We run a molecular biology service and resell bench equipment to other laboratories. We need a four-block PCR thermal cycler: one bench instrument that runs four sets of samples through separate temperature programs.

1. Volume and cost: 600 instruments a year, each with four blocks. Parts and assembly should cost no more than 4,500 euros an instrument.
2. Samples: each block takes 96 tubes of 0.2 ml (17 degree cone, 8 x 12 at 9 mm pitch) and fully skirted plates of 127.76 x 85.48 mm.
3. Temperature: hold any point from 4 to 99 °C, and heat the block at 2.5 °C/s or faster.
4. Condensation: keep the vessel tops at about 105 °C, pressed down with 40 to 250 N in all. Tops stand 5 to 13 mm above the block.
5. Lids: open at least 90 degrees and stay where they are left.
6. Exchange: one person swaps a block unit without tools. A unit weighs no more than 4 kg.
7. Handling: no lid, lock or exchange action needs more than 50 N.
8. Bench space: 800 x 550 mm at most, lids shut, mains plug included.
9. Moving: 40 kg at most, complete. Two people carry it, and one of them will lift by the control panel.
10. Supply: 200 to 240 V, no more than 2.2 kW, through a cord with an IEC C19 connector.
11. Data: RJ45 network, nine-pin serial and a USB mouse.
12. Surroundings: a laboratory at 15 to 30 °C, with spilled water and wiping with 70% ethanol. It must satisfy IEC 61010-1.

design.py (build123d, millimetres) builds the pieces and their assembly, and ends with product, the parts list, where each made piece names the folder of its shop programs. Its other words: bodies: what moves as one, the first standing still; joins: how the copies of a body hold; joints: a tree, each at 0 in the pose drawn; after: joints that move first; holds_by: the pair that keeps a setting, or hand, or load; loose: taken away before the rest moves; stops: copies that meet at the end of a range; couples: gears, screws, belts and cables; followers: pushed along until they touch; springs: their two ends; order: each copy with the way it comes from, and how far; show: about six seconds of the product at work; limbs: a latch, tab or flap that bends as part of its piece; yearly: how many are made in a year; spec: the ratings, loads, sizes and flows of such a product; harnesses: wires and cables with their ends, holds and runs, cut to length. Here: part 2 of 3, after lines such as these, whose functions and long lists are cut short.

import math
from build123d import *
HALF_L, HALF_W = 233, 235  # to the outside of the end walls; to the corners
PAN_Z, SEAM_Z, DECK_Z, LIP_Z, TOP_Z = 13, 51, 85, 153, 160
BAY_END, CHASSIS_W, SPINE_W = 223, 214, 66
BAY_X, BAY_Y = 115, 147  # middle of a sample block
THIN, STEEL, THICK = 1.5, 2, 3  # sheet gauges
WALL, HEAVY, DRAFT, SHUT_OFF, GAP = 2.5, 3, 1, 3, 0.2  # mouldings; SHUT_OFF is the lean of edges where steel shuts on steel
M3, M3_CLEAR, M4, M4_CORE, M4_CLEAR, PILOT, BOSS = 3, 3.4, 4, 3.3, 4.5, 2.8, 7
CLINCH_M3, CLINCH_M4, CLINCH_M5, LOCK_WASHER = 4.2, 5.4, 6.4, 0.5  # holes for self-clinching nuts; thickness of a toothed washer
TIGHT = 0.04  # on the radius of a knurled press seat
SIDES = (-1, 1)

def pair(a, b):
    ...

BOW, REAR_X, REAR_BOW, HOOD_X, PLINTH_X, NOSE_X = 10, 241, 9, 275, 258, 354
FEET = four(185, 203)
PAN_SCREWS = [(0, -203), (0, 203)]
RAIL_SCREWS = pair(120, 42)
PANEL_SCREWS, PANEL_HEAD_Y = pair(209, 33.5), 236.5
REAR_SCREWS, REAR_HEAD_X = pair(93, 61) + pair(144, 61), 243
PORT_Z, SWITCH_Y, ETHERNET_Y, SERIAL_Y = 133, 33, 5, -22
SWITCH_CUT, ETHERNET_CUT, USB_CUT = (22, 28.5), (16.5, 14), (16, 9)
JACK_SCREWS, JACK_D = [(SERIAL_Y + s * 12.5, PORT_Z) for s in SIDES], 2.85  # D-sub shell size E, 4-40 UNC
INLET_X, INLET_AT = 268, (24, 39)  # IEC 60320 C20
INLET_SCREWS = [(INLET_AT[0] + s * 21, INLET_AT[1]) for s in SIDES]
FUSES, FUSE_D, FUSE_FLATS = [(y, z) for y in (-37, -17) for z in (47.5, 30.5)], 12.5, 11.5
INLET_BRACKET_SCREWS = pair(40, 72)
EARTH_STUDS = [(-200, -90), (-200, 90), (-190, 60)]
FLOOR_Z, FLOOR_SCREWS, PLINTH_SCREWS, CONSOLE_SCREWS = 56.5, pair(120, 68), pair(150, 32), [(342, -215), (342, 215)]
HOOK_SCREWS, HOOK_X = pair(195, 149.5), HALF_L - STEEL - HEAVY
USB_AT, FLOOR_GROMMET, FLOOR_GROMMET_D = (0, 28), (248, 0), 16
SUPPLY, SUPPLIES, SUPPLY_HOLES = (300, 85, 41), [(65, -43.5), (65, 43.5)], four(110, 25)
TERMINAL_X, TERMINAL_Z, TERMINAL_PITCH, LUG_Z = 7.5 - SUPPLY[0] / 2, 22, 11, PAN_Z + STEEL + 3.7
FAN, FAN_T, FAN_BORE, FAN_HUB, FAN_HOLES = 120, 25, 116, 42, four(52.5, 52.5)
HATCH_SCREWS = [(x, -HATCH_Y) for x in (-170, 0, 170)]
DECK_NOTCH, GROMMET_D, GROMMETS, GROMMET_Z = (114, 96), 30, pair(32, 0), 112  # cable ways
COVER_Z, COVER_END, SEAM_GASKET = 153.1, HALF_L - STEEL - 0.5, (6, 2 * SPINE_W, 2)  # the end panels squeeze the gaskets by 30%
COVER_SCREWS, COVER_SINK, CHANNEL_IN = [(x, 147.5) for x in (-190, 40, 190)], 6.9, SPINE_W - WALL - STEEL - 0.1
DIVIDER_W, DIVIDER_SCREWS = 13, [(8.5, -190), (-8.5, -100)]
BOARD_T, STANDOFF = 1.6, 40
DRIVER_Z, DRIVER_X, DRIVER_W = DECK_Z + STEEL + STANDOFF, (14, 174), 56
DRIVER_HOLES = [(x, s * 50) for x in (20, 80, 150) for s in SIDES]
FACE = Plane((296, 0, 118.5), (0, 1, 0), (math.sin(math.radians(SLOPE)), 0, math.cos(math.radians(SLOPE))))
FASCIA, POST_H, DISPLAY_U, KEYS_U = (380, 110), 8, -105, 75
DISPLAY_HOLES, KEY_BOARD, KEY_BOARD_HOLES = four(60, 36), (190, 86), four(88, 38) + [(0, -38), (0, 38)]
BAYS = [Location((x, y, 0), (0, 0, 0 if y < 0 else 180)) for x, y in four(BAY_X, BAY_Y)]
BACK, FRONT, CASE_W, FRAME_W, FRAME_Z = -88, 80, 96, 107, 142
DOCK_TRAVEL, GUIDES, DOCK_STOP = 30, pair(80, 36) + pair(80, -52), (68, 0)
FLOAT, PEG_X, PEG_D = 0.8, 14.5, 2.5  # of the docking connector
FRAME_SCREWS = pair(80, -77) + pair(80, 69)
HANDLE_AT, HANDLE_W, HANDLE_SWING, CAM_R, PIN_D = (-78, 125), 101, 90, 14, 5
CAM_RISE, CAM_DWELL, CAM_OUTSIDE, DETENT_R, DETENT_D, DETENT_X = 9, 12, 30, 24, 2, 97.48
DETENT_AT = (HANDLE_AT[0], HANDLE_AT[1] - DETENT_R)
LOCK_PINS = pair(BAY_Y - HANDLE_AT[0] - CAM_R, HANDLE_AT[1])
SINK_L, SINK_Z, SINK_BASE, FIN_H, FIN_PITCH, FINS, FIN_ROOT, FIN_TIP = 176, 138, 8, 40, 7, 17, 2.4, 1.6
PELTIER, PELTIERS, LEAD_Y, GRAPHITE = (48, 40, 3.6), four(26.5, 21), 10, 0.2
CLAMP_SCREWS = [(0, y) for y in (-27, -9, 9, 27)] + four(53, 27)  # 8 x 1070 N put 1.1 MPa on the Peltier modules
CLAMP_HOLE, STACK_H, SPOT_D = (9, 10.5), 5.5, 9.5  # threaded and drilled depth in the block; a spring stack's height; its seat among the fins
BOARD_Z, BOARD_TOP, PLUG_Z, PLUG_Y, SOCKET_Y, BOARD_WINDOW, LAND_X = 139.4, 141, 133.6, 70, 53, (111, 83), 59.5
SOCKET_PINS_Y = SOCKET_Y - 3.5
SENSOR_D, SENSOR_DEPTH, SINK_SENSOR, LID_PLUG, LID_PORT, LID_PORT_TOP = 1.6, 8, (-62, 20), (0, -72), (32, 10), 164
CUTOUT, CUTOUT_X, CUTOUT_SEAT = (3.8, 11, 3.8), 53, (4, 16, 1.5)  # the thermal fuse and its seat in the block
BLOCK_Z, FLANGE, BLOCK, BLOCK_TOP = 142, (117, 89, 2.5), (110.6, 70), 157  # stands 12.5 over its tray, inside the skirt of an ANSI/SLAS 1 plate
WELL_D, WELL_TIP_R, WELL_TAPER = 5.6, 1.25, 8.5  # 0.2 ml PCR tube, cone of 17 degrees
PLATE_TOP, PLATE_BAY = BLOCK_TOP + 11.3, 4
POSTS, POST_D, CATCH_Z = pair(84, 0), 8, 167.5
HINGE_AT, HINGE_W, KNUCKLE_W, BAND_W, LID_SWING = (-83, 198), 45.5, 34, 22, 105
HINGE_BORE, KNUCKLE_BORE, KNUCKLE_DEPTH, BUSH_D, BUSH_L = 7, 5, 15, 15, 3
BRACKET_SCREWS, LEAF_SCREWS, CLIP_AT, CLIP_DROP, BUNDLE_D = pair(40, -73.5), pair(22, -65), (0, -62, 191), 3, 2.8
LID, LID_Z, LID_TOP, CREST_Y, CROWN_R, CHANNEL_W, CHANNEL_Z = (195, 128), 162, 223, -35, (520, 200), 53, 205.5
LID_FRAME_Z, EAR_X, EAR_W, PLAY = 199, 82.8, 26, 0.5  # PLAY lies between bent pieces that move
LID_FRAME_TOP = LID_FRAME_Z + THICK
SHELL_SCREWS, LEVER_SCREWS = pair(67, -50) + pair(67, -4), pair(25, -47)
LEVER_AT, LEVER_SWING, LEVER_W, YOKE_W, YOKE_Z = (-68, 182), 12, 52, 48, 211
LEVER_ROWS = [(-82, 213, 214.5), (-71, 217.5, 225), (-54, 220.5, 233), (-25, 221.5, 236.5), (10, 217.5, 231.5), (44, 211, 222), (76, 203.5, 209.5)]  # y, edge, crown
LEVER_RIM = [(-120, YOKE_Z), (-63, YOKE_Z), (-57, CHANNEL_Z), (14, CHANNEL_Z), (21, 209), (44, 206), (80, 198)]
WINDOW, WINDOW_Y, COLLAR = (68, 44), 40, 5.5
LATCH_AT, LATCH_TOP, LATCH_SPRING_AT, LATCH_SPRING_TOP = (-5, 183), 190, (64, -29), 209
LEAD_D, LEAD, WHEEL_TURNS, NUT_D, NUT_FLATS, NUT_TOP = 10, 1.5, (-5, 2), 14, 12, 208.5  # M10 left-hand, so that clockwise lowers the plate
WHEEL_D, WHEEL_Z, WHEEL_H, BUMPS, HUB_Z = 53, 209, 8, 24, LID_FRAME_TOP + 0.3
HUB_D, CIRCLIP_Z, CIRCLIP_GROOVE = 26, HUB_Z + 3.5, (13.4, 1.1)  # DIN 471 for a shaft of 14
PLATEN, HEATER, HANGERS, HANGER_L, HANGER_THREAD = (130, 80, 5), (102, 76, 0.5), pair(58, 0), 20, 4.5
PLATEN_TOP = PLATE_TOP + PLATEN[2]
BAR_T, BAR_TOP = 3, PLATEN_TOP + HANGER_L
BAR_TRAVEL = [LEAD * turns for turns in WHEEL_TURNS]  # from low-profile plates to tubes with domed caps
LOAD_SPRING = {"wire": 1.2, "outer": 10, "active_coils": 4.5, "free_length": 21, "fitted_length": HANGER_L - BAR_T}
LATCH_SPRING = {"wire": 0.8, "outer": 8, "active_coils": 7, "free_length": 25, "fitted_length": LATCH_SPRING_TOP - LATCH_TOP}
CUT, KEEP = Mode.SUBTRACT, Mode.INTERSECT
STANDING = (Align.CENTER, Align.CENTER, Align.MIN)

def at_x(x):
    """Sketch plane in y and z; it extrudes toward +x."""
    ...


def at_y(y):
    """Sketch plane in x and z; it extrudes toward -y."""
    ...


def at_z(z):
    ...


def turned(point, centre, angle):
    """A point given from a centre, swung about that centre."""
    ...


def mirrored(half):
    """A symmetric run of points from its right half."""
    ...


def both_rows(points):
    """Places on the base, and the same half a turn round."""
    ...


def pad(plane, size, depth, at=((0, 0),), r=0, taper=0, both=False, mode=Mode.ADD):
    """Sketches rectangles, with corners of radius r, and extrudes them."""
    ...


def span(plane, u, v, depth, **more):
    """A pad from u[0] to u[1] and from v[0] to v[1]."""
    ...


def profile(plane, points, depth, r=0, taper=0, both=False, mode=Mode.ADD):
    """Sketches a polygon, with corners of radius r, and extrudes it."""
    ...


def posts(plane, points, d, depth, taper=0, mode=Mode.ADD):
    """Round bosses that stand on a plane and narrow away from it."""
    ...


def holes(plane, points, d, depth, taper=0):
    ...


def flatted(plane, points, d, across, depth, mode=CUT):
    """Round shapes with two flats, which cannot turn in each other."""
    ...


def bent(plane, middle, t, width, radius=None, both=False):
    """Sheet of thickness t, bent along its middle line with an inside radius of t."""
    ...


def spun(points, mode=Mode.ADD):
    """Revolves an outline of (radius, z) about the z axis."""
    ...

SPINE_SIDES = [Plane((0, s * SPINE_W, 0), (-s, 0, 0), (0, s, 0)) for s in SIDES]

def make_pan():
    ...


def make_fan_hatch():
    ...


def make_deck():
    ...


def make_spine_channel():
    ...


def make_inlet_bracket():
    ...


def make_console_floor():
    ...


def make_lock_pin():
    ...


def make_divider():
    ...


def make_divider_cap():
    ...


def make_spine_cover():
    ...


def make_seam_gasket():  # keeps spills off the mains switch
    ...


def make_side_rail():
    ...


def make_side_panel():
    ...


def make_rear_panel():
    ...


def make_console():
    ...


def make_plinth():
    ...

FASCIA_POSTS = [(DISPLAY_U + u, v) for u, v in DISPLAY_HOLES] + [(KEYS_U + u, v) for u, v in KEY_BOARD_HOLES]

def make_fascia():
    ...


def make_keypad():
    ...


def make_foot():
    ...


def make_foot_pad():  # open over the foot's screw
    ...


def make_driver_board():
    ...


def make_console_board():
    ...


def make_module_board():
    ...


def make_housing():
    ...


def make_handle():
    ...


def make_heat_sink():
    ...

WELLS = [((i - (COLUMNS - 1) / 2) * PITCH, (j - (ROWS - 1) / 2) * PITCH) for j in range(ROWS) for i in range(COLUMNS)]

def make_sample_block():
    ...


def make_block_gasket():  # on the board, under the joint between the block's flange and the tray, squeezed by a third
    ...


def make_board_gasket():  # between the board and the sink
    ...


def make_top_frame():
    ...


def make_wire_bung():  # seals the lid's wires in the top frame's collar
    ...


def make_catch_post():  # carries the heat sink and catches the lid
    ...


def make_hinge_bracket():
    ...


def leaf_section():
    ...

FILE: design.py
def make_hinge_leaf():
    with BuildPart() as leaf:
        with BuildSketch(at_x(0)):
            add(leaf_section())
        extrude(amount=KNUCKLE_W, both=True)
        for s in SIDES:
            holes(at_x(s * KNUCKLE_W), [HINGE_AT], KNUCKLE_BORE, -s * KNUCKLE_DEPTH)
        holes(at_z(LID_FRAME_Z), LEAF_SCREWS, M4, -5)
    return leaf.part


def make_cable_band():
    y = HINGE_AT[0] - 3.5
    with BuildPart() as band:
        bent(at_x(0), [(y, TOP_Z + 2.7), (y, 185), turned((0, 6), (y, 185), -50)], 1, BAND_W, radius=8, both=True)
    return band.part


def make_lid_frame():
    mid, ear, lug = LID_FRAME_Z + THICK / 2, EAR_X - THICK / 2, HINGE_W - THICK / 2
    under = at_z(LID_FRAME_Z)
    with BuildPart() as frame:
        span(under, (-75, 75), (-58, 20), THICK, r=3)
        span(under, (-38, 38), (LEVER_AT[0] - 6, -50), THICK)
        bent(at_y(0), mirrored([(ear, mid), (ear, 176)]), THICK, EAR_W / 2, both=True)
        bent(at_y(LEVER_AT[0]), mirrored([(lug, mid), (lug, 176)]), THICK, 6, both=True)
        holes(under, [(0, 0)], NUT_D, THICK)
        holes(under, LEAF_SCREWS + SHELL_SCREWS, M4_CLEAR, THICK)
        holes(under, LEVER_SCREWS, 8, THICK)
        holes(under, [LATCH_SPRING_AT], 13, THICK)
        holes(at_x(-EAR_X), [LATCH_AT, LEVER_AT], M4, 2 * EAR_X)
    return frame.part


def make_latch():
    side, mid, hook = EAR_X + PLAY + STEEL / 2, LATCH_TOP - STEEL / 2, CATCH_Z - 0.6
    with BuildPart() as latch:
        profile(at_x(EAR_X + PLAY), [(-36, 184.5), (-17, 184.5), (-12, 189), (1, 189), (1, 178), (-7.5, 175), (-7.5, hook), (-3.7, hook),
                                    (-3.7, hook - 0.5), (-7, TOP_Z + 0.6), (-16, TOP_Z + 0.6), (-16, 175), (-36, 175)], STEEL)  # ramp of 60 degrees, as on the posts
        mirror(about=Plane.YZ)
        bent(at_y(-22), mirrored([(side, mid), (side, 180)]), STEEL, 14)
        holes(at_x(-90), [LATCH_AT], PIN_D + 0.3, 180)
        holes(at_z(LATCH_TOP), [LATCH_SPRING_AT], M3, -STEEL)
    return latch.part


def make_lever_yoke():
    side, mid, y = YOKE_W - STEEL / 2, YOKE_Z + STEEL / 2, LEVER_AT[0]
    stop = turned((17, LID_FRAME_Z - LEVER_AT[1]), LEVER_AT, -LEVER_SWING)  # meets the lid frame once the latch is free
    with BuildPart() as yoke:
        bent(at_y(-20), mirrored([(side, mid), (side, 170)]), STEEL, 60)
        profile(at_x(0), [(y - 7, 214), (-40, 214), (-40, CHANNEL_Z + PLAY), (y + 7, CHANNEL_Z + PLAY), (y + 7, 192), stop, (-42, 185), (-33, 185), (-29, LATCH_TOP - STEEL),
                          (-26, 185), (-26, 181.5), (y + 7, 175), (y - 7, 175)], 50, both=True, mode=KEEP)  # the arms lift the latch's tail
        holes(at_x(-50), [LEVER_AT], 7.4, 100)
        holes(at_z(YOKE_Z), LEVER_SCREWS, 3.8, STEEL)
    return yoke.part


def make_pivot_bush():
    with BuildPart() as bush:
        spun([(2.1, 0), (3.5, 0), (3.5, BUSH_L), (BUSH_D / 2, BUSH_L), (7.4, 4.2), (6.5, 5.2), (4.5, 5.2), (2.1, 2.8)])
    return bush.part


def make_pressure_bar():  # its forked ends slide on the lid frame's ears
    with BuildPart() as bar:
        pad(at_z(BAR_TOP), (2 * (EAR_X - GAP), 36), -BAR_T, r=1)
        pad(at_z(BAR_TOP), (12.6, EAR_W + 2 * PLAY), -BAR_T, pair(EAR_X, 0), mode=CUT)
        holes(at_z(BAR_TOP), HANGERS, PIN_D + 0.4, -BAR_T)
        holes(at_z(BAR_TOP), [(0, 0)], CLINCH_M4, -BAR_T)
        holes(at_z(BAR_TOP), SHELL_SCREWS[2:], 8, -BAR_T)  # clear their heads at the top of the travel
    return bar.part


def make_heated_plate():
    with BuildPart() as plate:
        pad(at_z(PLATE_TOP), PLATEN[:2], PLATEN[2], r=5)
        holes(at_z(PLATE_TOP), HANGERS, M4, PLATEN[2])
    return plate.part


def make_lid_insulation():
    with BuildPart() as felt:
        pad(at_z(0), HEATER[:2], 3, r=3)
        pad(at_z(0), (22, 30), 3, [(0, -HEATER[1] / 2)], r=2, mode=CUT)
    return felt.part


NUT_Z, SCREW_Z, COLLAR_Z = (BAR_TOP + BAR_TRAVEL[1], NUT_TOP), BAR_TOP + LOCK_WASHER, NUT_TOP - BAR_TRAVEL[0]
SCREW_TOP = COLLAR_Z + 2
SCREW_OUTLINE = [(4, SCREW_Z), (LEAD_D / 2, SCREW_Z + 1), (LEAD_D / 2, COLLAR_Z), (6, COLLAR_Z), (6, SCREW_TOP)]
THREAD_RELIEF = (3.9, COLLAR_Z - 1.5 * LEAD, COLLAR_Z)  # radius, from, to
NUT_OUTLINE = [(9, NUT_Z[0]), (9, LID_FRAME_Z), (NUT_D / 2 - 0.05, LID_FRAME_Z), (NUT_D / 2 - 0.05, NUT_TOP - 0.3), (NUT_D / 2 - 0.35, NUT_TOP)]
NUT_GROOVE = (CIRCLIP_GROOVE[0] / 2, CIRCLIP_Z, CIRCLIP_Z + CIRCLIP_GROOVE[1])


def groove(r, low, high):
    spun([(r, low), (LEAD_D, low), (LEAD_D, high), (r, high)], CUT)


def make_lead_screw():  # bolted to the pressure bar; its collar ends the way down
    with BuildPart() as screw:
        spun(SCREW_OUTLINE + [(M4_CLEAR / 2, SCREW_TOP), (M4_CLEAR / 2, SCREW_Z)])
        groove(*THREAD_RELIEF)
    return screw.part


def make_lead_nut():  # turns with the wheel; its flange bears the plate's load on the lid frame
    with BuildPart() as nut:
        spun(NUT_OUTLINE + [(LEAD_D / 2, z) for z in reversed(NUT_Z)])
        groove(*NUT_GROOVE)
        pad(at_z(HUB_Z), (4, NUT_D), NUT_TOP - HUB_Z, pair(NUT_FLATS / 2 + 2, 0), mode=CUT)  # the wheel drives by these flats
    return nut.part


def make_thumbwheel():
    with BuildPart() as wheel:
        posts(at_z(WHEEL_Z), [(0, 0)], WHEEL_D, WHEEL_H, 2)
        posts(at_z(WHEEL_Z), [turned((WHEEL_D / 2 - 0.5, 0), (0, 0), 360 * k / BUMPS) for k in range(BUMPS)], 4, WHEEL_H, 4)
        holes(at_z(WHEEL_Z), [(0, 0)], WHEEL_D - 4, WHEEL_H - WALL, 2)
        posts(at_z(HUB_Z), [(0, 0)], HUB_D, WHEEL_Z + WHEEL_H - HUB_Z - 1, -DRAFT)
        holes(at_z(CIRCLIP_Z), [(0, 0)], HUB_D - 4, 12, -DRAFT)
        flatted(at_z(HUB_Z), [(0, 0)], NUT_D + 0.1, NUT_FLATS + 0.1, CIRCLIP_Z - HUB_Z)
    return wheel.part


def lid_body(inset=0):
    """The crowned outside of the lid with the lever's channel; with an inset, the room in it."""
    across, along = CROWN_R
    axis = Axis((0, 0, LID_TOP - across), (0, 1, 0))
    with BuildPart() as crown:
        with BuildSketch(at_x(0)):
            with BuildLine():
                arc = CenterArc((CREST_Y, LID_TOP - along), along - inset, 55, 50)
                Polyline(arc @ 1, ((arc @ 1).X, 140), ((arc @ 0).X, 140), arc @ 0)
            make_face()
        revolve(axis=axis, revolution_arc=30)
    with BuildPart() as body:
        pad(at_z(LID_Z), (LID[0] - 2 * inset, LID[1] - 2 * inset), 65, r=9 - inset, taper=3)
        add(crown.part.rotate(axis, -15), mode=KEEP)
        fillet(body.faces().sort_by(Axis.Z)[-1].edges(), 4 - inset)
        profile(at_y(0), mirrored([(CHANNEL_W + inset, CHANNEL_Z - inset), (CHANNEL_W + inset + 1, 230)]), 70, r=WALL / 2 + inset, both=True, mode=CUT)
        if inset:
            fillet(body.edges().group_by(Axis.Z, tol_digits=1)[-1], WALL / 2)  # where the channel hangs from the crown
    return body.part


def hinge_notch():
    with BuildPart() as notch:
        profile(at_y(-59), mirrored([(CHANNEL_W + 1.5, LID_Z - 1), (CHANNEL_W - 0.1, CHANNEL_Z + 0.1)]), 10)
    return notch.part


def make_lid_shell():
    with BuildPart() as room:
        add(lid_body(WALL))
        posts(at_z(LID_FRAME_TOP), SHELL_SCREWS, BOSS, 25, -DRAFT, CUT)
        posts(at_z(LATCH_SPRING_TOP), [LATCH_SPRING_AT], 9, 15, -DRAFT, CUT)
    with BuildPart() as shell:
        add(lid_body())
        add(room.part, mode=CUT)
        add(hinge_notch(), mode=CUT)
        profile(at_z(LID_Z), mirrored([(CHANNEL_W, -62.1), (CHANNEL_W + 12, -65.1)]), 50, taper=-DRAFT, mode=CUT)  # facets beside the hinge
        holes(at_z(LID_FRAME_TOP), SHELL_SCREWS, PILOT + 0.1, 12, 0.5)
        holes(at_z(LATCH_SPRING_TOP), [LATCH_SPRING_AT], 5, 7, DRAFT)
        holes(at_z(CHANNEL_Z), [(0, 0)], HUB_D + 2, -WALL)
        holes(at_z(CHANNEL_Z), LEVER_SCREWS, 8, -WALL)
    return shell.part


def lever_roof(drop=0):
    """All that lies under the lever's arched top."""
    half = LEVER_W + 1
    with BuildPart() as roof:
        for y, edge, crown in LEVER_ROWS:
            with BuildSketch(at_y(y)):
                with BuildLine():
                    ThreePointArc((-half, edge - drop), (0, crown - drop), (half, edge - drop))
                    Polyline((half, edge - drop), (half, 180), (-half, 180), (-half, edge - drop))
                make_face()
        loft()
    return roof.part


def lever_body(inset=0, collar=COLLAR):
    """The outside of the lever; with an inset, the room in it, round the window's collar."""
    with BuildPart() as window:
        pad(at_z(240), (WINDOW[0] + 3 + 2 * inset, WINDOW[1] + 3 + 2 * inset), -50, [(0, WINDOW_Y)], r=8 + inset, taper=4)
        if inset:
            add(lever_roof(collar), mode=CUT)
    with BuildPart() as body:
        with BuildSketch(at_z(195)) as plan:
            with Locations((0, -3)):
                Rectangle(2 * (LEVER_W - inset), 156 - 2 * inset)
            fillet(plan.vertices().group_by(Axis.Y)[-1], 12 - inset)
            fillet(plan.vertices().group_by(Axis.Y)[0], 4.5 - inset)
        extrude(amount=45, taper=DRAFT)
        add(lever_roof(inset), mode=KEEP)
        add(window.part, mode=CUT)
        fillet(body.faces().sort_by(Axis.Z)[-1].edges(), WALL / 2 if inset else 1.5)
    return body.part


def lever_underside():
    with BuildPart() as under:
        profile(at_x(0), LEVER_RIM + [(80, 190), (-120, 190)], 90, both=True)
    return under.part


def make_lever():
    seat = at_z(YOKE_Z + STEEL)
    with BuildPart() as room:
        add(lever_body(WALL))
        posts(seat, LEVER_SCREWS, BOSS, 25, -DRAFT, CUT)
        pad(seat, (1.5, 24), 25, [(x, y - 14) for x, y in LEVER_SCREWS], taper=-0.6, mode=CUT)
    with BuildPart() as lever:
        add(lever_body())
        add(room.part, mode=CUT)
        add(lever_underside(), mode=CUT)
        holes(seat, LEVER_SCREWS, PILOT + 0.1, 15.5, 0.5)
    return lever.part


def make_spring(sizes):
    with BuildPart() as spring:
        posts(at_z(0), [(0, 0)], sizes["outer"], sizes["fitted_length"])
        holes(at_z(0), [(0, 0)], sizes["outer"] - 2 * sizes["wire"], sizes["fitted_length"])
    return spring.part


def make_load_spring():
    return make_spring(LOAD_SPRING)


def make_latch_spring():
    return make_spring(LATCH_SPRING)


# ---------------------------------------------------------------- Bought parts

def make_screw(d, length, head, high, crown=0.6, point=0.5):
    """A pan, button or cap screw; the head stands on z = 0."""
    with BuildPart() as screw:
        spun([(0, -length), (max(d / 2 - point, 0.35), -length), (d / 2, point - length), (d / 2, 0), (head / 2, 0), (head / 2, 0.45 * high), (crown * head / 2, high), (0, high)])
        for size in ((0.8 * d, 0.2 * d), (0.2 * d, 0.8 * d)):
            pad(at_z(high), size, -0.6 * high, mode=CUT)
    return screw.part


def hex_socket(z, across, depth):
    with BuildSketch(at_z(z)) as sketch:
        RegularPolygon(across / 2, 6, major_radius=False)
    extrude(sketch.sketch, -depth, mode=CUT)


def make_cap_screw(d, length, head):
    with BuildPart() as screw:
        spun([(0, -length), (d / 2, -length), (d / 2, 0), (head / 2, 0), (head / 2, d), (0, d)])
        hex_socket(d, 0.75 * d, d / 2)
    return screw.part


def make_countersunk_screw(d, length, head):
    with BuildPart() as screw:
        spun([(0, -length), (d / 2, -length), (d / 2, (d - head) / 2), (head / 2, 0), (0, 0)])
        hex_socket(0, 0.65 * d, 0.4 * d)
    return screw.part


def make_shoulder_screw(shoulder, threaded=5):
    with BuildPart() as screw:
        spun([(0, -threaded), (M4 / 2, -threaded), (M4 / 2, 0), (PIN_D / 2, 0), (PIN_D / 2, shoulder), (4.5, shoulder), (4.5, shoulder + 2.4), (0, shoulder + 2.4)])
        hex_socket(shoulder + 2.4, 2.5, 1.8)
    return screw.part


def make_ring(bore, outside, t):
    with BuildPart() as ring:
        spun([(bore / 2, 0), (outside / 2, 0), (outside / 2, t), (bore / 2, t)])
    return ring.part


def make_hexagon(d, across, high, stud=0):
    """A nut, or with a stud a male-female standoff."""
    with BuildPart() as hexagon:
        with BuildSketch():
            RegularPolygon(across / 2, 6, major_radius=False)
        extrude(amount=high)
        holes(at_z(high), [(0, 0)], d, -min(10, high - 1) if stud else -high)
        if stud:
            posts(at_z(0), [(0, 0)], d, -stud)
    return hexagon.part


def make_clinch_nut(d, shank, outside):
    with BuildPart() as nut:
        spun([(d / 2, -0.9), (shank / 2, -0.9), (shank / 2, 0), (outside / 2, 0), (outside / 2, min(d / 2, 2)), (d / 2, min(d / 2, 2))])
    return nut.part


def make_grooved_pin(length):  # drawn without the three grooves whose ridges lock it
    with BuildPart() as pin:
        Cylinder(PIN_D / 2, length, align=STANDING)
        chamfer(pin.edges().filter_by(GeomType.CIRCLE), 0.5)
    return pin.part


def make_grommet(hole, bore, flange, lip, panel):
    r, rim = hole / 2, flange / 2
    with BuildPart() as grommet:
        spun([(bore / 2, lip), (rim, lip), (rim, 0), (r, 0), (r, -panel), (rim, -panel), (rim, -panel - lip), (bore / 2, -panel - lip)])
    return grommet.part


def make_circlip():
    with BuildPart() as clip:
        posts(at_z(0), [(0, 0.4)], 16.8, 1)
        pad(at_z(0), (3.4, 5.6), 1, pair(3.35, -6.8), r=1.5)
        holes(at_z(0), [(0, 0)], CIRCLIP_GROOVE[0], 1)
        holes(at_z(0), pair(3.35, -7.8), 1.7, 1)
        pad(at_z(0), (3.3, 6), 1, [(0, -8)], mode=CUT)
    return clip.part


def make_plunger_body():
    with BuildPart() as body:
        spun([(0, -12), (2.1, -12), (2.5, -11.6), (2.5, -0.4), (2.1, 0), (1.46, 0), (1.46, -0.18), (1.55, -0.18), (1.55, -7.4), (0, -7.4)])
        pad(at_z(-12), (6, 0.8), 0.9, mode=CUT)
    return body.part


def make_plunger_ball():
    with BuildPart() as ball:
        with Locations((0, 0, -0.6)):
            Sphere(1.5)
    return ball.part


def make_hinge_insert():  # drawn without its knurl
    with BuildPart() as insert:
        posts(at_z(0), [(0, 0)], HINGE_BORE + 2 * TIGHT, -11)
        holes(at_z(-1), [(0, 0)], 4, -10)
    return insert.part


def make_hinge_pin():  # drawn without its knurl
    with BuildPart() as shaft:
        spun([(0, -1.05), (1.98, -1.05), (1.98, -11.05), (KNUCKLE_BORE / 2 + TIGHT, -11.05), (KNUCKLE_BORE / 2 + TIGHT, -23), (2, -24), (0, -24)])
    return shaft.part


def make_cable_clip():
    with BuildPart() as clip:
        pad(at_z(CLIP_DROP), (12, 10), -1)
        posts(at_y(-3), [(0, 0)], 2 * CLIP_DROP - 1, -6)
        holes(at_y(-3), [(0, 0)], BUNDLE_D, -6)
    return clip.part


def make_fan_frame():
    with BuildPart() as frame:
        for z in (0, FAN_T - 4):
            pad(at_z(z), (FAN, FAN), 4, r=6)
        posts(at_z(0), [(0, 0)], FAN - 0.4, FAN_T)
        holes(at_z(0), [(0, 0)], FAN_BORE, FAN_T)
        posts(at_z(0), [(0, 0)], FAN_HUB, 3)
        for size in ((FAN - 2, 4), (4, FAN - 2)):
            pad(at_z(0), size, 3)
        holes(at_z(0), FAN_HOLES, 4.3, FAN_T)
    return frame.part


def make_fan_rotor():
    with BuildPart() as rotor:
        posts(at_z(3.4), [(0, 0)], FAN_HUB, 21)
        with PolarLocations(37, 7):
            with Locations((0, 0, 14)):
                Box(36, 28, 1.2, rotation=(40, 0, 0))
    return rotor.part


def make_power_supply():
    length, width, high = SUPPLY
    with BuildPart() as supply:
        pad(at_z(0), (length, width), 2)
        span(at_z(0), (16 - length / 2, length / 2), (-width / 2, width / 2), high)
        pad(at_z(0), (14, 7 * TERMINAL_PITCH + 2), TERMINAL_Z, [(TERMINAL_X, 0)])
        pad(at_z(0), (14, 1.5), TERMINAL_Z + 6, [(TERMINAL_X, (k - 3.5) * TERMINAL_PITCH) for k in range(8)])
        holes(at_z(0), SUPPLY_HOLES, M4, 5)
    return supply.part


def barbs(cut, panel):
    """Snap wedges on two sides of a body that is pushed into a panel."""
    for s in SIDES:
        edge = s * (cut[0] / 2 - GAP)
        profile(at_y(0), [(edge, -panel), (edge + s * 0.7, -panel - 0.3), (edge, -panel - 7)], cut[1] / 4, both=True)


def make_panel_socket(cut, depth, mouth, panel):
    with BuildPart() as socket:
        pad(at_z(0), (cut[0] + 2.5, cut[1] + 2.5), 2)
        pad(at_z(0), (cut[0] - 0.3, cut[1] - 0.3), -depth)
        barbs(cut, panel)
        pad(at_z(2), mouth, -11, mode=CUT)
    return socket.part


def make_switch_housing():
    with BuildPart() as housing:
        add(make_panel_socket(SWITCH_CUT, 17, (20.3, 26.2), STEEL))
        pad(at_z(-17), (6.3, 0.8), -9, pair(5.5, 0) + pair(5.5, -10))
    return housing.part


def make_switch_rocker():
    with BuildPart() as rocker:
        with BuildSketch(at_x(0)):
            with Locations((0, 1)):
                Circle(12.9)
            Polygon((-13, -3), (13, 0), (13, 6.5), (0, 2.6), (-13, 2.6), align=None, mode=KEEP)
        extrude(amount=10.1, both=True)
    return rocker.part


def make_serial_port():
    with BuildPart() as port:
        pad(at_z(0), (31, 12.5), 1, r=1)
        profile(at_z(0), mirrored([(7.8, -5.35), (9.65, 5.35)]), -8)
        profile(at_z(1), mirrored([(7.5, -4.5), (9, 4.5)]), 6)
        profile(at_z(1.5), mirrored([(7, -4), (8.4, 4)]), 6, mode=CUT)
        posts(at_z(1), [(1.37 * k, -1.42 if k % 2 else 1.42) for k in range(-4, 5)], 1, 5.5)
        holes(at_z(0), pair(12.5, 0), 3.1, 1)
    return port.part


def make_mains_inlet():
    pins = pair(6.5, -4) + [(0, 4)]
    with BuildPart() as inlet:
        pad(at_z(0), (52, 30), 3, r=4)
        pad(at_z(0), (32, 24), -20, r=2)
        pad(at_z(3), (29, 21), -19, r=3, mode=CUT)
        pad(at_z(-16), (5, 2), 15, pins)
        pad(at_z(-20), (6.3, 0.8), -9, pins)
        holes(at_z(0), pair(21, 0), 3.4, 3)
    return inlet.part


def make_cord_connector():
    with BuildPart() as connector:
        pad(at_z(0), (33, 26), 36, r=5, taper=4)
        posts(at_z(36), [(0, 0)], 16, 22, 6)
        pad(at_z(0), (28.8, 20.8), -18, r=3)
        pad(at_z(-18), (4.96, 1.96), 16, pair(6.5, -4) + [(0, 4)], mode=CUT)
    return connector.part


def make_fuse_holder():
    r = FUSE_D / 2 - 0.1
    with BuildPart() as holder:
        spun([(0, 5), (6, 5), (6, 2), (7.5, 2), (7.5, 0), (r, 0), (r, -THIN), (r + 0.5, -THIN - 0.2), (r, -7), (r, -38), (0, -38)])
        pad(at_z(0), (2, FUSE_D), -38, pair(FUSE_FLATS / 2 + 0.9, 0), mode=CUT)
        pad(at_z(5), (9, 1.2), -1.5, mode=CUT)
        pad(at_z(-38), (0.8, 4.8), -8, pair(4, 0))
    return holder.part


def make_display():
    with BuildPart() as display:
        pad(at_z(0), (128, 86), -BOARD_T)
        pad(at_z(0), (110, 84), POST_H - 0.5)
        pad(at_z(-BOARD_T), (18, 5), -6)
        holes(at_z(0), DISPLAY_HOLES, 3.2, -BOARD_T)
    return display.part


def make_docking_plug():
    with BuildPart() as plug:
        pad(at_z(BOARD_Z), (34, 12), -10, [(0, PLUG_Y)])
        pad(at_y(PLUG_Y), (27.6, 4.6), -24, [(0, PLUG_Z)])
        chamfer(plug.faces().sort_by(Axis.Y)[-1].edges(), 1)
        posts(at_z(BOARD_Z), pair(PEG_X, PLUG_Y), PEG_D - 0.1, BOARD_T)
    return plug.part


def make_docking_socket():  # its contact carrier floats in the shell, which is drawn as play round the plug
    y, board = BAY_Y - SOCKET_Y, at_z(DRIVER_Z + BOARD_T)
    with BuildPart() as socket:
        pad(board, (34, 15), 10, [(0, y)])
        pad(at_y(y + 1), (27.6 + 2 * FLOAT, 4.6 + 2 * FLOAT), 10, [(0, PLUG_Z)], mode=CUT)
        for s in SIDES:  # two rows of spring contacts bear on the plug
            profile(at_x(0), [(y + u, PLUG_Z + s * v) for u, v in ((1, 3.05), (1, 2.8), (-4, 2.3), (-6.5, 2.8), (-6.5, 3), (-4, 2.55))], 10, both=True)
        posts(board, pair(PEG_X, BAY_Y - SOCKET_PINS_Y), PEG_D - 0.1, -BOARD_T)
    return socket.part


def make_peltier():
    with BuildPart() as device:
        pad(at_z(SINK_Z + GRAPHITE), PELTIER[:2], PELTIER[2])
        pad(at_z(BOARD_Z), (12, 2), -0.4, [(PELTIER[0] / 2 + 5, s * LEAD_Y) for s in SIDES])
    return device.part


def make_graphite_pad():
    with BuildPart() as sheet:
        pad(at_z(0), (PELTIER[0], 82), GRAPHITE)
    return sheet.part


def make_block_thermistor():
    with BuildPart() as probe:
        posts(at_z(BOARD_Z - 0.4), [(0, 0)], SENSOR_D - 0.1, 10.5)
        span(at_z(BOARD_Z), (-LAND_X + 1, 0), (-0.6, 0.6), -0.4)  # its twin lead lies between the Peltier modules
        pad(at_z(BOARD_Z), (2, 3), -0.4, [(2 - LAND_X, 0)])
    return probe.part


def make_sink_thermistor():
    with BuildPart() as probe:
        posts(at_z(BOARD_Z), [SINK_SENSOR], SENSOR_D - 0.1, -6)
        pad(at_z(BOARD_Z), (3, 2), -1, [SINK_SENSOR])
    return probe.part


def make_thermal_fuse():
    with BuildPart() as fuse:
        pad(at_z(BLOCK_Z + CUTOUT_SEAT[2]), CUTOUT[:2], -CUTOUT[2], [(CUTOUT_X, 0)])
        for y in (-5, 5):
            pad(at_z(BOARD_Z - 0.6), (1, 1), 2, [(CUTOUT_X, y)])
            span(at_z(BOARD_Z), (CUTOUT_X, LAND_X + 1), (y - 0.5, y + 0.5), -0.6)
    return fuse.part


def make_foil_heater():
    with BuildPart() as heater:
        pad(at_z(PLATEN_TOP), HEATER[:2], HEATER[2], r=3)
        pad(at_z(PLATEN_TOP), (20, 14), 4, [(0, 7 - HEATER[1] / 2)])  # patch over the thermistor, the cut-out and the leads
    return heater.part


def make_pcr_plate():
    slope = math.tan(math.radians(WELL_TAPER))
    tip, shoulder = PLATE_TOP - 21, PLATE_TOP - 10
    low, high = (WELL_D / 2 - 0.02 + (z - BLOCK_TOP) * slope for z in (tip, shoulder))
    with BuildPart() as tube:
        spun([(0, tip), (low, tip), (high, shoulder), (high, PLATE_TOP), (high - 0.4, PLATE_TOP), (high - 0.4, shoulder), (low - 0.3, tip + 0.5), (0, tip + 0.5)])
    with BuildPart() as plate:
        pad(at_z(tip - 1), (127.76, 85.48), 2.41, r=3)  # ANSI/SLAS 1 and 3
        pad(at_z(tip - 1), (124, 82), PLATE_TOP - tip + 0.5, r=3)
        pad(at_z(tip - 1), (122, 80), PLATE_TOP - tip - 0.5, r=2, mode=CUT)
        holes(at_z(PLATE_TOP), WELLS, 2 * high - 0.4, -2)
        with Locations(*WELLS):
            add(tube.part)
    return plate.part


# ---------------------------------------------------------------- Assembly

FLIP = Rot(180, 0, 0)


def on(plane, points):
    """Places on a plane that look along its normal."""
    return [plane.location * Pos(*p) for p in points]


def behind(plane, points):
    return [place * FLIP for place in on(plane, points)]


def flanks(x, point):
    """Two places on one axis across a module, which look outward."""
    return behind(at_x(-x), [point]) + on(at_x(x), [point])


def rearward(x, points):
    return [Plane((-x, y, z), (0, -1, 0), (-1, 0, 0)).location for y, z in points]


def copies(piece, places):
    return [place * piece for place in places]


def in_bays(piece, places=(Location(),)):
    return [bay * place * piece for bay in BAYS for place in places]


HALF_TURNS = [Location(), Rot(0, 0, 180)]
PANEL = FACE.offset(-POST_H)
PANEL_NUTS, RAIL_NUTS = (on(at_y(CHASSIS_W - STEEL), screws) + behind(at_y(STEEL - CHASSIS_W), screws) for screws in (PANEL_SCREWS, RAIL_SCREWS))
DECK_NUTS = (RAIL_NUTS + on(at_z(PAN_Z + 2 * STEEL), FEET + PAN_SCREWS) + behind(at_z(DECK_Z - STEEL), both_rows(DIVIDER_SCREWS + DRIVER_HOLES))
             + on(at_x(2 * STEEL + GAP - HALF_L), REAR_SCREWS) + behind(at_x(HALF_L - 2 * STEEL - GAP), FLOOR_SCREWS))
PAN_NUTS = on(at_x(STEEL - HALF_L), INLET_BRACKET_SCREWS) + on(at_x(HALF_L), HOOK_SCREWS) + on(at_z(PAN_Z + STEEL), both_rows(HATCH_SCREWS))
CHANNEL_NUTS = [place for side in SPINE_SIDES for place in behind(side.offset(CHANNEL_IN - SPINE_W), COVER_SCREWS)]

if __name__ == "__main__":
    m4x6, m4x8, m4x10, m4x30 = (make_screw(M4, length, 8, 3.1) for length in (6, 8, 10, 30))
    tapping, long_tapping = (make_screw(3.5, length, 6.6, 2.9, 0.7, 2.8) for length in (9.5, 13))
    nut, thin_nut, small_nut = make_hexagon(M4, 7, 3.2), make_hexagon(M4, 7, 2), make_hexagon(M3, 5.5, 1.5)
    clinch_nut, small_clinch_nut, toothed = make_clinch_nut(M4, CLINCH_M4, 7.9), make_clinch_nut(M3, CLINCH_M3, 6.3), make_ring(4.3, 8, LOCK_WASHER)
    assembly = Compound(children=[
        Location() * make_pan(),  # Pan-1
        Location() * make_deck(),  # Deck-1
        *copies(clinch_nut, DECK_NUTS),  # Deck nut
        *copies(small_clinch_nut, PANEL_NUTS),  # Panel nut
        *copies(toothed, behind(at_z(PAN_Z), PAN_SCREWS) + rearward(HALF_L + THIN, INLET_BRACKET_SCREWS)),  # Bonding washer
        *copies(m4x8, behind(at_z(PAN_Z - LOCK_WASHER), PAN_SCREWS)),  # Pan screw
        *copies(make_foot(), on(at_z(0), FEET)),  # Foot
        *copies(m4x10, behind(at_z(PAN_Z - WALL), FEET)),  # Foot screw
        *copies(make_foot_pad(), on(at_z(0), FEET)),  # Foot pad
        *copies(make_fan_hatch(), HALF_TURNS),  # Fan hatch
        *copies(toothed, behind(at_z(PAN_Z - THIN), both_rows(HATCH_SCREWS))),  # Hatch washer
        *copies(m4x8, behind(at_z(PAN_Z - THIN - LOCK_WASHER), both_rows(HATCH_SCREWS))),  # Hatch screw
        *copies(make_power_supply(), on(at_z(PAN_Z + STEEL), SUPPLIES)),  # Power supply
        *copies(m4x6, behind(at_z(PAN_Z), [(x + u, y + v) for x, y in SUPPLIES for u, v in SUPPLY_HOLES])),  # Supply screw
        *copies(m4x10, behind(at_z(PAN_Z), EARTH_STUDS)),  # Earth stud
        *copies(toothed, on(at_z(PAN_Z + STEEL), EARTH_STUDS)),  # Toothed washer
        *copies(nut, on(at_z(LUG_Z - 3.2), EARTH_STUDS) + on(at_z(LUG_Z + 0.8), EARTH_STUDS)),  # Earth nut
        Location() * make_inlet_bracket(),  # Inlet bracket-1
        *copies(clinch_nut, PAN_NUTS),  # Pan nut
        *copies(m4x8, rearward(HALF_L + THIN + LOCK_WASHER, INLET_BRACKET_SCREWS)),  # Inlet bracket screw
        *copies(make_mains_inlet(), rearward(INLET_X, [INLET_AT])),  # Mains inlet
        *copies(make_screw(M3, 6, 5.6, 2.4), rearward(INLET_X + 3, INLET_SCREWS)),  # Inlet screw
        *copies(small_nut, on(at_x(THIN - INLET_X), INLET_SCREWS)),  # Inlet nut
        *copies(make_cord_connector(), rearward(INLET_X + 3, [INLET_AT])),  # Cord connector
        *copies(make_fuse_holder(), rearward(INLET_X, FUSES)),  # Fuse holder
        *copies(make_switch_housing(), rearward(HALF_L, [(SWITCH_Y, PORT_Z)])),  # Mains switch
        *copies(make_switch_rocker(), rearward(HALF_L, [(SWITCH_Y, PORT_Z)])),  # Switch rocker
        *copies(make_panel_socket(ETHERNET_CUT, 30, (11.8, 9), STEEL), rearward(HALF_L, [(ETHERNET_Y, PORT_Z)])),  # Ethernet socket
        *copies(make_serial_port(), rearward(HALF_L, [(SERIAL_Y, PORT_Z)])),  # Serial port
        *copies(make_hexagon(JACK_D, 4.75, 5, 5), rearward(HALF_L + 1, JACK_SCREWS)),  # Jack screw
        *copies(make_hexagon(JACK_D, 4.75, 1.6), on(at_x(STEEL - HALF_L), JACK_SCREWS)),  # Jack nut
        *in_bays(make_fan_frame(), behind(at_z(DECK_Z - STEEL), [(0, 0)])),  # Fan frame
        *in_bays(make_fan_rotor(), behind(at_z(DECK_Z - STEEL), [(0, 0)])),  # Fan rotor
        *in_bays(make_countersunk_screw(4.8, 8, 7), on(at_z(DECK_Z), FAN_HOLES)),  # Fan screw
        *in_bays(make_shoulder_screw(2), on(at_z(DECK_Z), GUIDES)),  # Guide screw
        *in_bays(thin_nut, behind(at_z(DECK_Z - STEEL), GUIDES)),  # Guide nut
        *in_bays(make_cap_screw(M4, 6, 7), on(at_z(DECK_Z), [DOCK_STOP])),  # Stop screw
        *in_bays(thin_nut, behind(at_z(DECK_Z - STEEL), [DOCK_STOP])),  # Stop nut
        *copies(make_grommet(GROMMET_D, 24, 37, 2.2, STEEL), on(at_z(DECK_Z), GROMMETS) + on(at_x(HALF_L), [(0, GROMMET_Z)])),  # Grommet
        *copies(make_divider(), HALF_TURNS),  # Divider
        *copies(make_grooved_pin(35), on(at_x(-17.5), LOCK_PINS)),  # Divider pin
        *copies(make_cap_screw(M4, 8, 7), on(at_z(DECK_Z + HEAVY + 0.05), both_rows(DIVIDER_SCREWS))),  # Divider screw

        *copies(make_divider_cap(), HALF_TURNS),  # Divider cap
        *copies(make_lock_pin(), on(at_x(STEEL - HALF_L), LOCK_PINS) + behind(at_x(HALF_L - STEEL), LOCK_PINS)),  # Lock pin
        *copies(make_screw(M4, 6, 7.6, 2.2, 0.4), behind(at_x(-HALF_L), LOCK_PINS) + on(at_x(HALF_L), LOCK_PINS)),  # Lock pin screw
        Location() * make_spine_channel(),  # Spine channel-1
        *copies(small_clinch_nut, CHANNEL_NUTS),  # Channel nut
        *copies(make_hexagon(M4, 7, STANDOFF, 8), on(at_z(DECK_Z + STEEL), both_rows(DRIVER_HOLES))),  # Standoff
        *copies(make_driver_board(), [turn * Pos(0, 0, DRIVER_Z) for turn in HALF_TURNS]),  # Driver board
        *in_bays(make_docking_socket()),  # Docking socket
        *copies(m4x6, on(at_z(DRIVER_Z + BOARD_T), both_rows(DRIVER_HOLES))),  # Driver screw
        Location() * make_spine_cover(),  # Spine cover-1
        *copies(make_seam_gasket(), on(at_z(COVER_Z + WALL), pair(COVER_END - 3.5, 0))),  # Seam gasket
        *copies(make_countersunk_screw(M3, 8, 6.7), [place for side in SPINE_SIDES for place in on(side.offset(-0.1), COVER_SCREWS)]),  # Cover screw
        *copies(make_side_rail(), HALF_TURNS),  # Side rail
        *copies(m4x8, on(at_y(-CHASSIS_W - WALL), RAIL_SCREWS) + behind(at_y(CHASSIS_W + WALL), RAIL_SCREWS)),  # Rail screw
        *copies(make_side_panel(), HALF_TURNS),  # Side panel
        *copies(make_countersunk_screw(M3, 30, 6.7), on(at_y(-PANEL_HEAD_Y), PANEL_SCREWS) + behind(at_y(PANEL_HEAD_Y), PANEL_SCREWS)),  # Panel screw
        Location() * make_rear_panel(),  # Rear panel-1
        *copies(make_screw(M4, 16, 7.6, 2.2, 0.4), rearward(REAR_HEAD_X, REAR_SCREWS)),  # Rear screw
        Location() * make_plinth(),  # Plinth-1
        *copies(tapping, behind(at_x(HALF_L - STEEL), PLINTH_SCREWS)),  # Plinth screw
        Location() * make_console_floor(),  # Console floor-1
        *copies(m4x8, on(at_x(HALF_L + THIN), FLOOR_SCREWS)),  # Floor screw
        *copies(make_grommet(FLOOR_GROMMET_D, 12, 21, 2, THIN), on(at_z(FLOOR_Z), [FLOOR_GROMMET])),  # Floor grommet
        *copies(make_panel_socket(USB_CUT, 13, (12.5, 5.2), HEAVY), on(at_x(PLINTH_X), [USB_AT])),  # USB socket
        Location() * make_console(),  # Console-1
        *copies(tapping, behind(at_z(FLOOR_Z - THIN), CONSOLE_SCREWS)),  # Console screw
        *copies(m4x8, behind(at_x(HOOK_X), HOOK_SCREWS)),  # Hook screw
        FACE.location * make_fascia(),  # Fascia-1
        *copies(make_display(), on(PANEL, [(DISPLAY_U, 0)])),  # Display
        *copies(make_keypad(), on(PANEL, [(KEYS_U, 0)])),  # Keypad
        *copies(make_console_board(), behind(PANEL, [(KEYS_U, 0)])),  # Console board
        *copies(make_screw(2.9, 9.5, 5.5, 2.4, 0.65, 2.3), behind(PANEL.offset(-BOARD_T), FASCIA_POSTS)),  # Fascia screw
        *in_bays(make_housing()),  # Housing
        *in_bays(make_handle()),  # Handle
        *in_bays(make_ring(5.3, 10, 1), flanks(CASE_W, HANDLE_AT)),  # Handle spacer
        *in_bays(make_ring(5.3, 10, 1), flanks(CASE_W + 1, HANDLE_AT)),  # Wave washer
        *in_bays(make_shoulder_screw(HANDLE_W - CASE_W), flanks(CASE_W, HANDLE_AT)),  # Handle screw
        *in_bays(nut, flanks(CASE_W - THIN - 3.2, HANDLE_AT)),  # Handle nut
        *in_bays(make_clinch_nut(5, CLINCH_M5, 8.7), behind(at_x(CASE_W - THIN), [DETENT_AT])),  # Detent nut
        *in_bays(make_plunger_body(), on(at_x(DETENT_X), [DETENT_AT])),  # Detent plunger
        *in_bays(make_plunger_ball(), on(at_x(DETENT_X), [DETENT_AT])),  # Detent ball
        *in_bays(make_heat_sink()),  # Heat sink
        *in_bays(make_graphite_pad(), [Pos(x, 0, z) for z in (SINK_Z, BLOCK_Z - GRAPHITE) for x, _ in PELTIERS[:2]]),  # Graphite pad
        *in_bays(make_peltier(), [Pos(x, y) * Rot(0, 0, 180 * (x < 0)) for x, y in PELTIERS]),  # Peltier module
        *in_bays(make_sample_block()),  # Sample block
        *in_bays(make_block_thermistor()),  # Block thermistor
        *in_bays(make_block_gasket(), [Pos(0, 0, BOARD_TOP)]),  # Block gasket
        *in_bays(make_board_gasket(), [Pos(0, 0, BOARD_Z - 2)]),  # Board gasket
        *in_bays(make_module_board(), [Pos(0, 0, BOARD_Z)]),  # Module board
        *in_bays(make_docking_plug()),  # Docking plug
        *in_bays(make_sink_thermistor()),  # Sink thermistor
        *in_bays(make_thermal_fuse()),  # Thermal fuse
        *in_bays(make_top_frame()),  # Top frame
        *in_bays(long_tapping, behind(at_z(BOARD_Z - THIN), FRAME_SCREWS)),  # Frame screw
        *in_bays(make_catch_post(), on(at_z(0), POSTS)),  # Catch post
        *in_bays(make_cap_screw(M4, 16, 7), behind(at_z(SINK_Z - SINK_BASE), POSTS)),  # Sink screw
        *in_bays(make_ring(3.2, 8, STACK_H), behind(at_z(SINK_Z - SINK_BASE), CLAMP_SCREWS)),  # Disc spring stack
        *in_bays(make_cap_screw(M3, 25, 5.5), behind(at_z(SINK_Z - SINK_BASE - STACK_H), CLAMP_SCREWS)),  # Clamp bolt
        BAYS[PLATE_BAY - 1] * make_pcr_plate(),  # PCR plate-1
        *in_bays(make_hinge_bracket()),  # Hinge bracket
        *in_bays(m4x8, behind(at_z(TOP_Z - WALL), BRACKET_SCREWS)),  # Bracket screw
        *in_bays(make_cable_band()),  # Cable band
        *in_bays(make_wire_bung(), on(at_z(LID_PORT_TOP), [LID_PLUG])),  # Wire bung
        *in_bays(make_hinge_insert(), flanks(HINGE_W, HINGE_AT)),  # Hinge insert
        *in_bays(make_hinge_pin(), flanks(HINGE_W, HINGE_AT)),  # Hinge pin
        *in_bays(make_hinge_leaf()),  # Hinge leaf
        *in_bays(m4x8, on(at_z(LID_FRAME_TOP), LEAF_SCREWS)),  # Leaf screw
        *in_bays(make_cable_clip(), [Pos(*CLIP_AT)]),  # Cable clip
        *in_bays(make_lid_frame()),  # Lid frame
        *in_bays(make_lid_shell()),  # Lid shell
        *in_bays(long_tapping, behind(at_z(LID_FRAME_Z), SHELL_SCREWS)),  # Shell screw
        *in_bays(make_latch()),  # Latch
        *in_bays(make_shoulder_screw(3), flanks(EAR_X, LATCH_AT)),  # Latch screw
        *in_bays(thin_nut, flanks(EAR_X - THICK - 2, LATCH_AT)),  # Latch nut
        *in_bays(make_latch_spring(), on(at_z(LATCH_TOP), [LATCH_SPRING_AT])),  # Latch spring
        *in_bays(make_screw(M3, 4, 5.6, 2.4), on(at_z(LATCH_TOP), [LATCH_SPRING_AT])),  # Seat screw
        *in_bays(small_nut, behind(at_z(LATCH_TOP - STEEL), [LATCH_SPRING_AT])),  # Seat nut
        *in_bays(make_lever_yoke()),  # Lever yoke
        *in_bays(make_pivot_bush(), flanks(HINGE_W, LEVER_AT)),  # Pivot bush
        *in_bays(make_countersunk_screw(M4, 10, 9), flanks(HINGE_W + 5.2, LEVER_AT)),  # Pivot screw
        *in_bays(thin_nut, flanks(HINGE_W - THICK - 2, LEVER_AT)),  # Pivot nut
        *in_bays(make_lever()),  # Lever
        *in_bays(long_tapping, behind(at_z(YOKE_Z), LEVER_SCREWS)),  # Lever screw
        *in_bays(make_lead_nut()),  # Lead nut
        *in_bays(make_lead_screw()),  # Lead screw
        *in_bays(toothed, [Pos(0, 0, BAR_TOP)]),  # Lock washer
        *in_bays(m4x30, [Pos(0, 0, SCREW_TOP)]),  # Bar screw
        *in_bays(make_thumbwheel()),  # Thumbwheel
        *in_bays(make_circlip(), [Pos(0, 0, CIRCLIP_Z + 0.1)]),  # Circlip
        *in_bays(make_pressure_bar()),  # Pressure bar
        *in_bays(clinch_nut, behind(at_z(BAR_TOP - BAR_T), [(0, 0)])),  # Bar nut
        *in_bays(make_load_spring(), on(at_z(PLATEN_TOP), HANGERS)),  # Load spring
        *in_bays(make_shoulder_screw(HANGER_L, HANGER_THREAD), on(at_z(PLATEN_TOP), HANGERS)),  # Hanger screw
        *in_bays(make_heated_plate()),  # Heated plate
        *in_bays(make_foil_heater()),  # Foil heater
        *in_bays(make_lid_insulation(), [Pos(0, 0, PLATEN_TOP + HEATER[2])]),  # Lid insulation
    ])


# ---------------------------------------------------------------- Product

BEIGE, BLACK, PAINTED = "#cfcbb6 plastic", "#1e1e21 plastic", "#2b2a2e paint"
COVER, SHEET, STRONG, STAINLESS = "PC-ABS V0", "steel DC01", "structural steel S355", "stainless steel 304"
MADE = {
    (SHEET, PAINTED): ["Pan", "Fan hatch", "Deck", "Spine channel", "Inlet bracket", "Console floor", "Housing"],
    (STRONG, PAINTED): ["Handle"],
    (STRONG, "#cfcbb6 paint"): ["Lever yoke"],
    (STAINLESS, "stainless steel"): ["Lid frame", "Latch", "Pressure bar"],
    (COVER, BEIGE): ["Spine cover", "Side rail", "Side panel", "Rear panel", "Console", "Plinth", "Fascia", "Divider cap", "Foot"],
    (COVER, BLACK): ["Divider"],
    ("PC V0", BEIGE): ["Lid shell", "Lever", "Cable band"],
    ("acetal (POM)", BEIGE): ["Pivot bush"],
    ("PA6", "#0f9d6a plastic"): ["Thumbwheel"],
    ("PPS-GF40", BLACK): ["Top frame"],
    ("aluminium 6063-T6", PAINTED): ["Hinge bracket", "Hinge leaf"],
    ("aluminium 6063-T6", "aluminium"): ["Heat sink"],
    ("aluminium 6061-T6", "aluminium"): ["Sample block", "Heated plate"],
    ("stainless steel 303", "stainless steel"): ["Lock pin", "Catch post", "Lead screw"],
    ("brass C360", "brass"): ["Lead nut"],
    ("spring steel", "zinc steel"): ["Load spring", "Latch spring"],
    ("silicone", "grey rubber"): ["Keypad"],
    ("silicone", "black rubber"): ["Wire bung"],
    ("rubber EPDM", "black rubber"): ["Foot pad"],
    ("foam", "grey rubber"): ["Block gasket", "Board gasket", "Seam gasket"],  # closed-cell silicone sponge
    ("felt", "white felt"): ["Lid insulation"],  # aramid felt
    ("FR4", "green plastic"): ["Driver board", "Console board"],
    ("FR4", "#8a3a22 plastic"): ["Module board"],
}
STANDARD = {
    "ISO7045 M4x6": ["Supply screw", "Driver screw"], "ISO7045 M4x8": ["Pan screw", "Hatch screw", "Inlet bracket screw", "Rail screw", "Floor screw", "Hook screw", "Bracket screw", "Leaf screw"],
    "ISO7045 M4x10": ["Foot screw", "Earth stud"], "ISO7045 M4x30": ["Bar screw"], "ISO7045 M3x4": ["Seat screw"], "ISO7045 M3x6": ["Inlet screw"],
    "ISO7380 M4x6": ["Lock pin screw"], "ISO7380 M4x16": ["Rear screw"],
    "ISO4762 M3x25": ["Clamp bolt"], "ISO4762 M4x6": ["Stop screw"], "ISO4762 M4x8": ["Divider screw"], "ISO4762 M4x16": ["Sink screw"],
    "ISO10642 M3x8": ["Cover screw"], "ISO10642 M3x30": ["Panel screw"], "ISO10642 M4x10": ["Pivot screw"], "TAPPING 2.9x9.5": ["Fascia screw"],
    "TAPPING 3.5x9.5": ["Plinth screw", "Console screw"], "TAPPING 3.5x13": ["Frame screw", "Shell screw", "Lever screw"],
    "ISO4032 M4": ["Earth nut", "Handle nut"], "ISO4035 M4": ["Guide nut", "Stop nut", "Latch nut", "Pivot nut"], "ISO4035 M3": ["Inlet nut", "Seat nut"],
    "CLINCH M4": ["Deck nut", "Pan nut", "Bar nut"], "CLINCH M3": ["Panel nut", "Channel nut"], "CLINCH M5": ["Detent nut"], "ISO7089 M5": ["Handle spacer"],
}


def bought(name, material, finish, grams, **more):
    return {"bought": name, "material": material, "finish": finish, "grams": grams, **more}


def thread(male, start, end, at=(0, 0), d=M4, pitch=0.7):
    return {"male": male, "d": d, "pitch": pitch, "from": [*at, start], "to": [*at, end]}


def shoulder_screw(length, threaded=5):
    return bought(f"low-head shoulder screw 5 x {length}, M4, A2, with locking patch", "stainless steel", "stainless steel", 1.6 + 0.15 * length, threads=[thread(True, 0, -threaded)])


FAN_UNIT, SWITCH_UNIT = "axial fan 120 x 120 x 25, 48 V 7 W, 170 m3/h, with socket", "snap-in mains rocker switch, 2-pole, 16 A 250 V, 6.3 mm tabs"
DETENT_UNIT, HINGE_UNIT = "ball plunger M5 x 12, slot, steel, 6 to 12 N", "friction torque hinge insert 7 x 24, 0.7 N m, knurled housing and shaft"
PIECES = {
    **{name: {"folder": name.lower().replace(" ", "_"), "material": material, "finish": finish} for (material, finish), names in MADE.items() for name in names},
    **{name: {"bought": size} for size, names in STANDARD.items() for name in names},
    "Guide screw": shoulder_screw(2), "Latch screw": shoulder_screw(3), "Handle screw": shoulder_screw(HANDLE_W - CASE_W), "Hanger screw": shoulder_screw(HANGER_L, HANGER_THREAD),
    "Fan screw": bought("self-tapping fan screw 4.8 x 8, countersunk", "steel", "zinc steel", 1, threads=[thread(True, -1.1, -8, d=4.8, pitch=-1.6)]),
    "Standoff": bought("brass board pillar M4 x 40, male-female", "brass", "brass", 14, threads=[thread(True, 0, -8), thread(False, 40, 30)]),
    "Jack screw": bought("D-sub jack screw 4-40 UNC, 5 + 5", "brass", "chrome", 1, threads=[thread(True, 0, -5, d=JACK_D, pitch=0.635)]),
    "Jack nut": bought("hexagon nut 4-40 UNC, small pattern", "brass", "chrome", 0.2, threads=[thread(False, 0, 1.6, d=JACK_D, pitch=0.635)]),
    "Hinge insert": bought(HINGE_UNIT, "steel", "zinc steel", 2.4), "Hinge pin": bought(HINGE_UNIT, "steel", "zinc steel", 3),
    "Detent plunger": bought(DETENT_UNIT, "steel", "blackened steel", 1.4, threads=[thread(True, 0, -12, d=5, pitch=0.8)]), "Detent ball": bought(DETENT_UNIT, "steel", "chrome", 0.11),
    "Circlip": bought("shaft circlip DIN 471 14 x 1, groove 13.4 x 1.1", "spring steel", "blackened steel", 0.65, flexible=True),
    "Divider pin": bought("grooved pin 5 x 35, centre grooves, ISO 8743, A1", "stainless steel", "stainless steel", 5.4),
    "Wave washer": bought("wave spring washer 5.3 x 10, 1.7 high, 80 N at 1 high", "spring steel", "zinc steel", 0.15),  # drawn as a ring of its working height
    **{name: bought("toothed lock washer DIN 6798 A, M4", "spring steel", "zinc steel", 0.14) for name in ("Toothed washer", "Bonding washer", "Hatch washer", "Lock washer")},
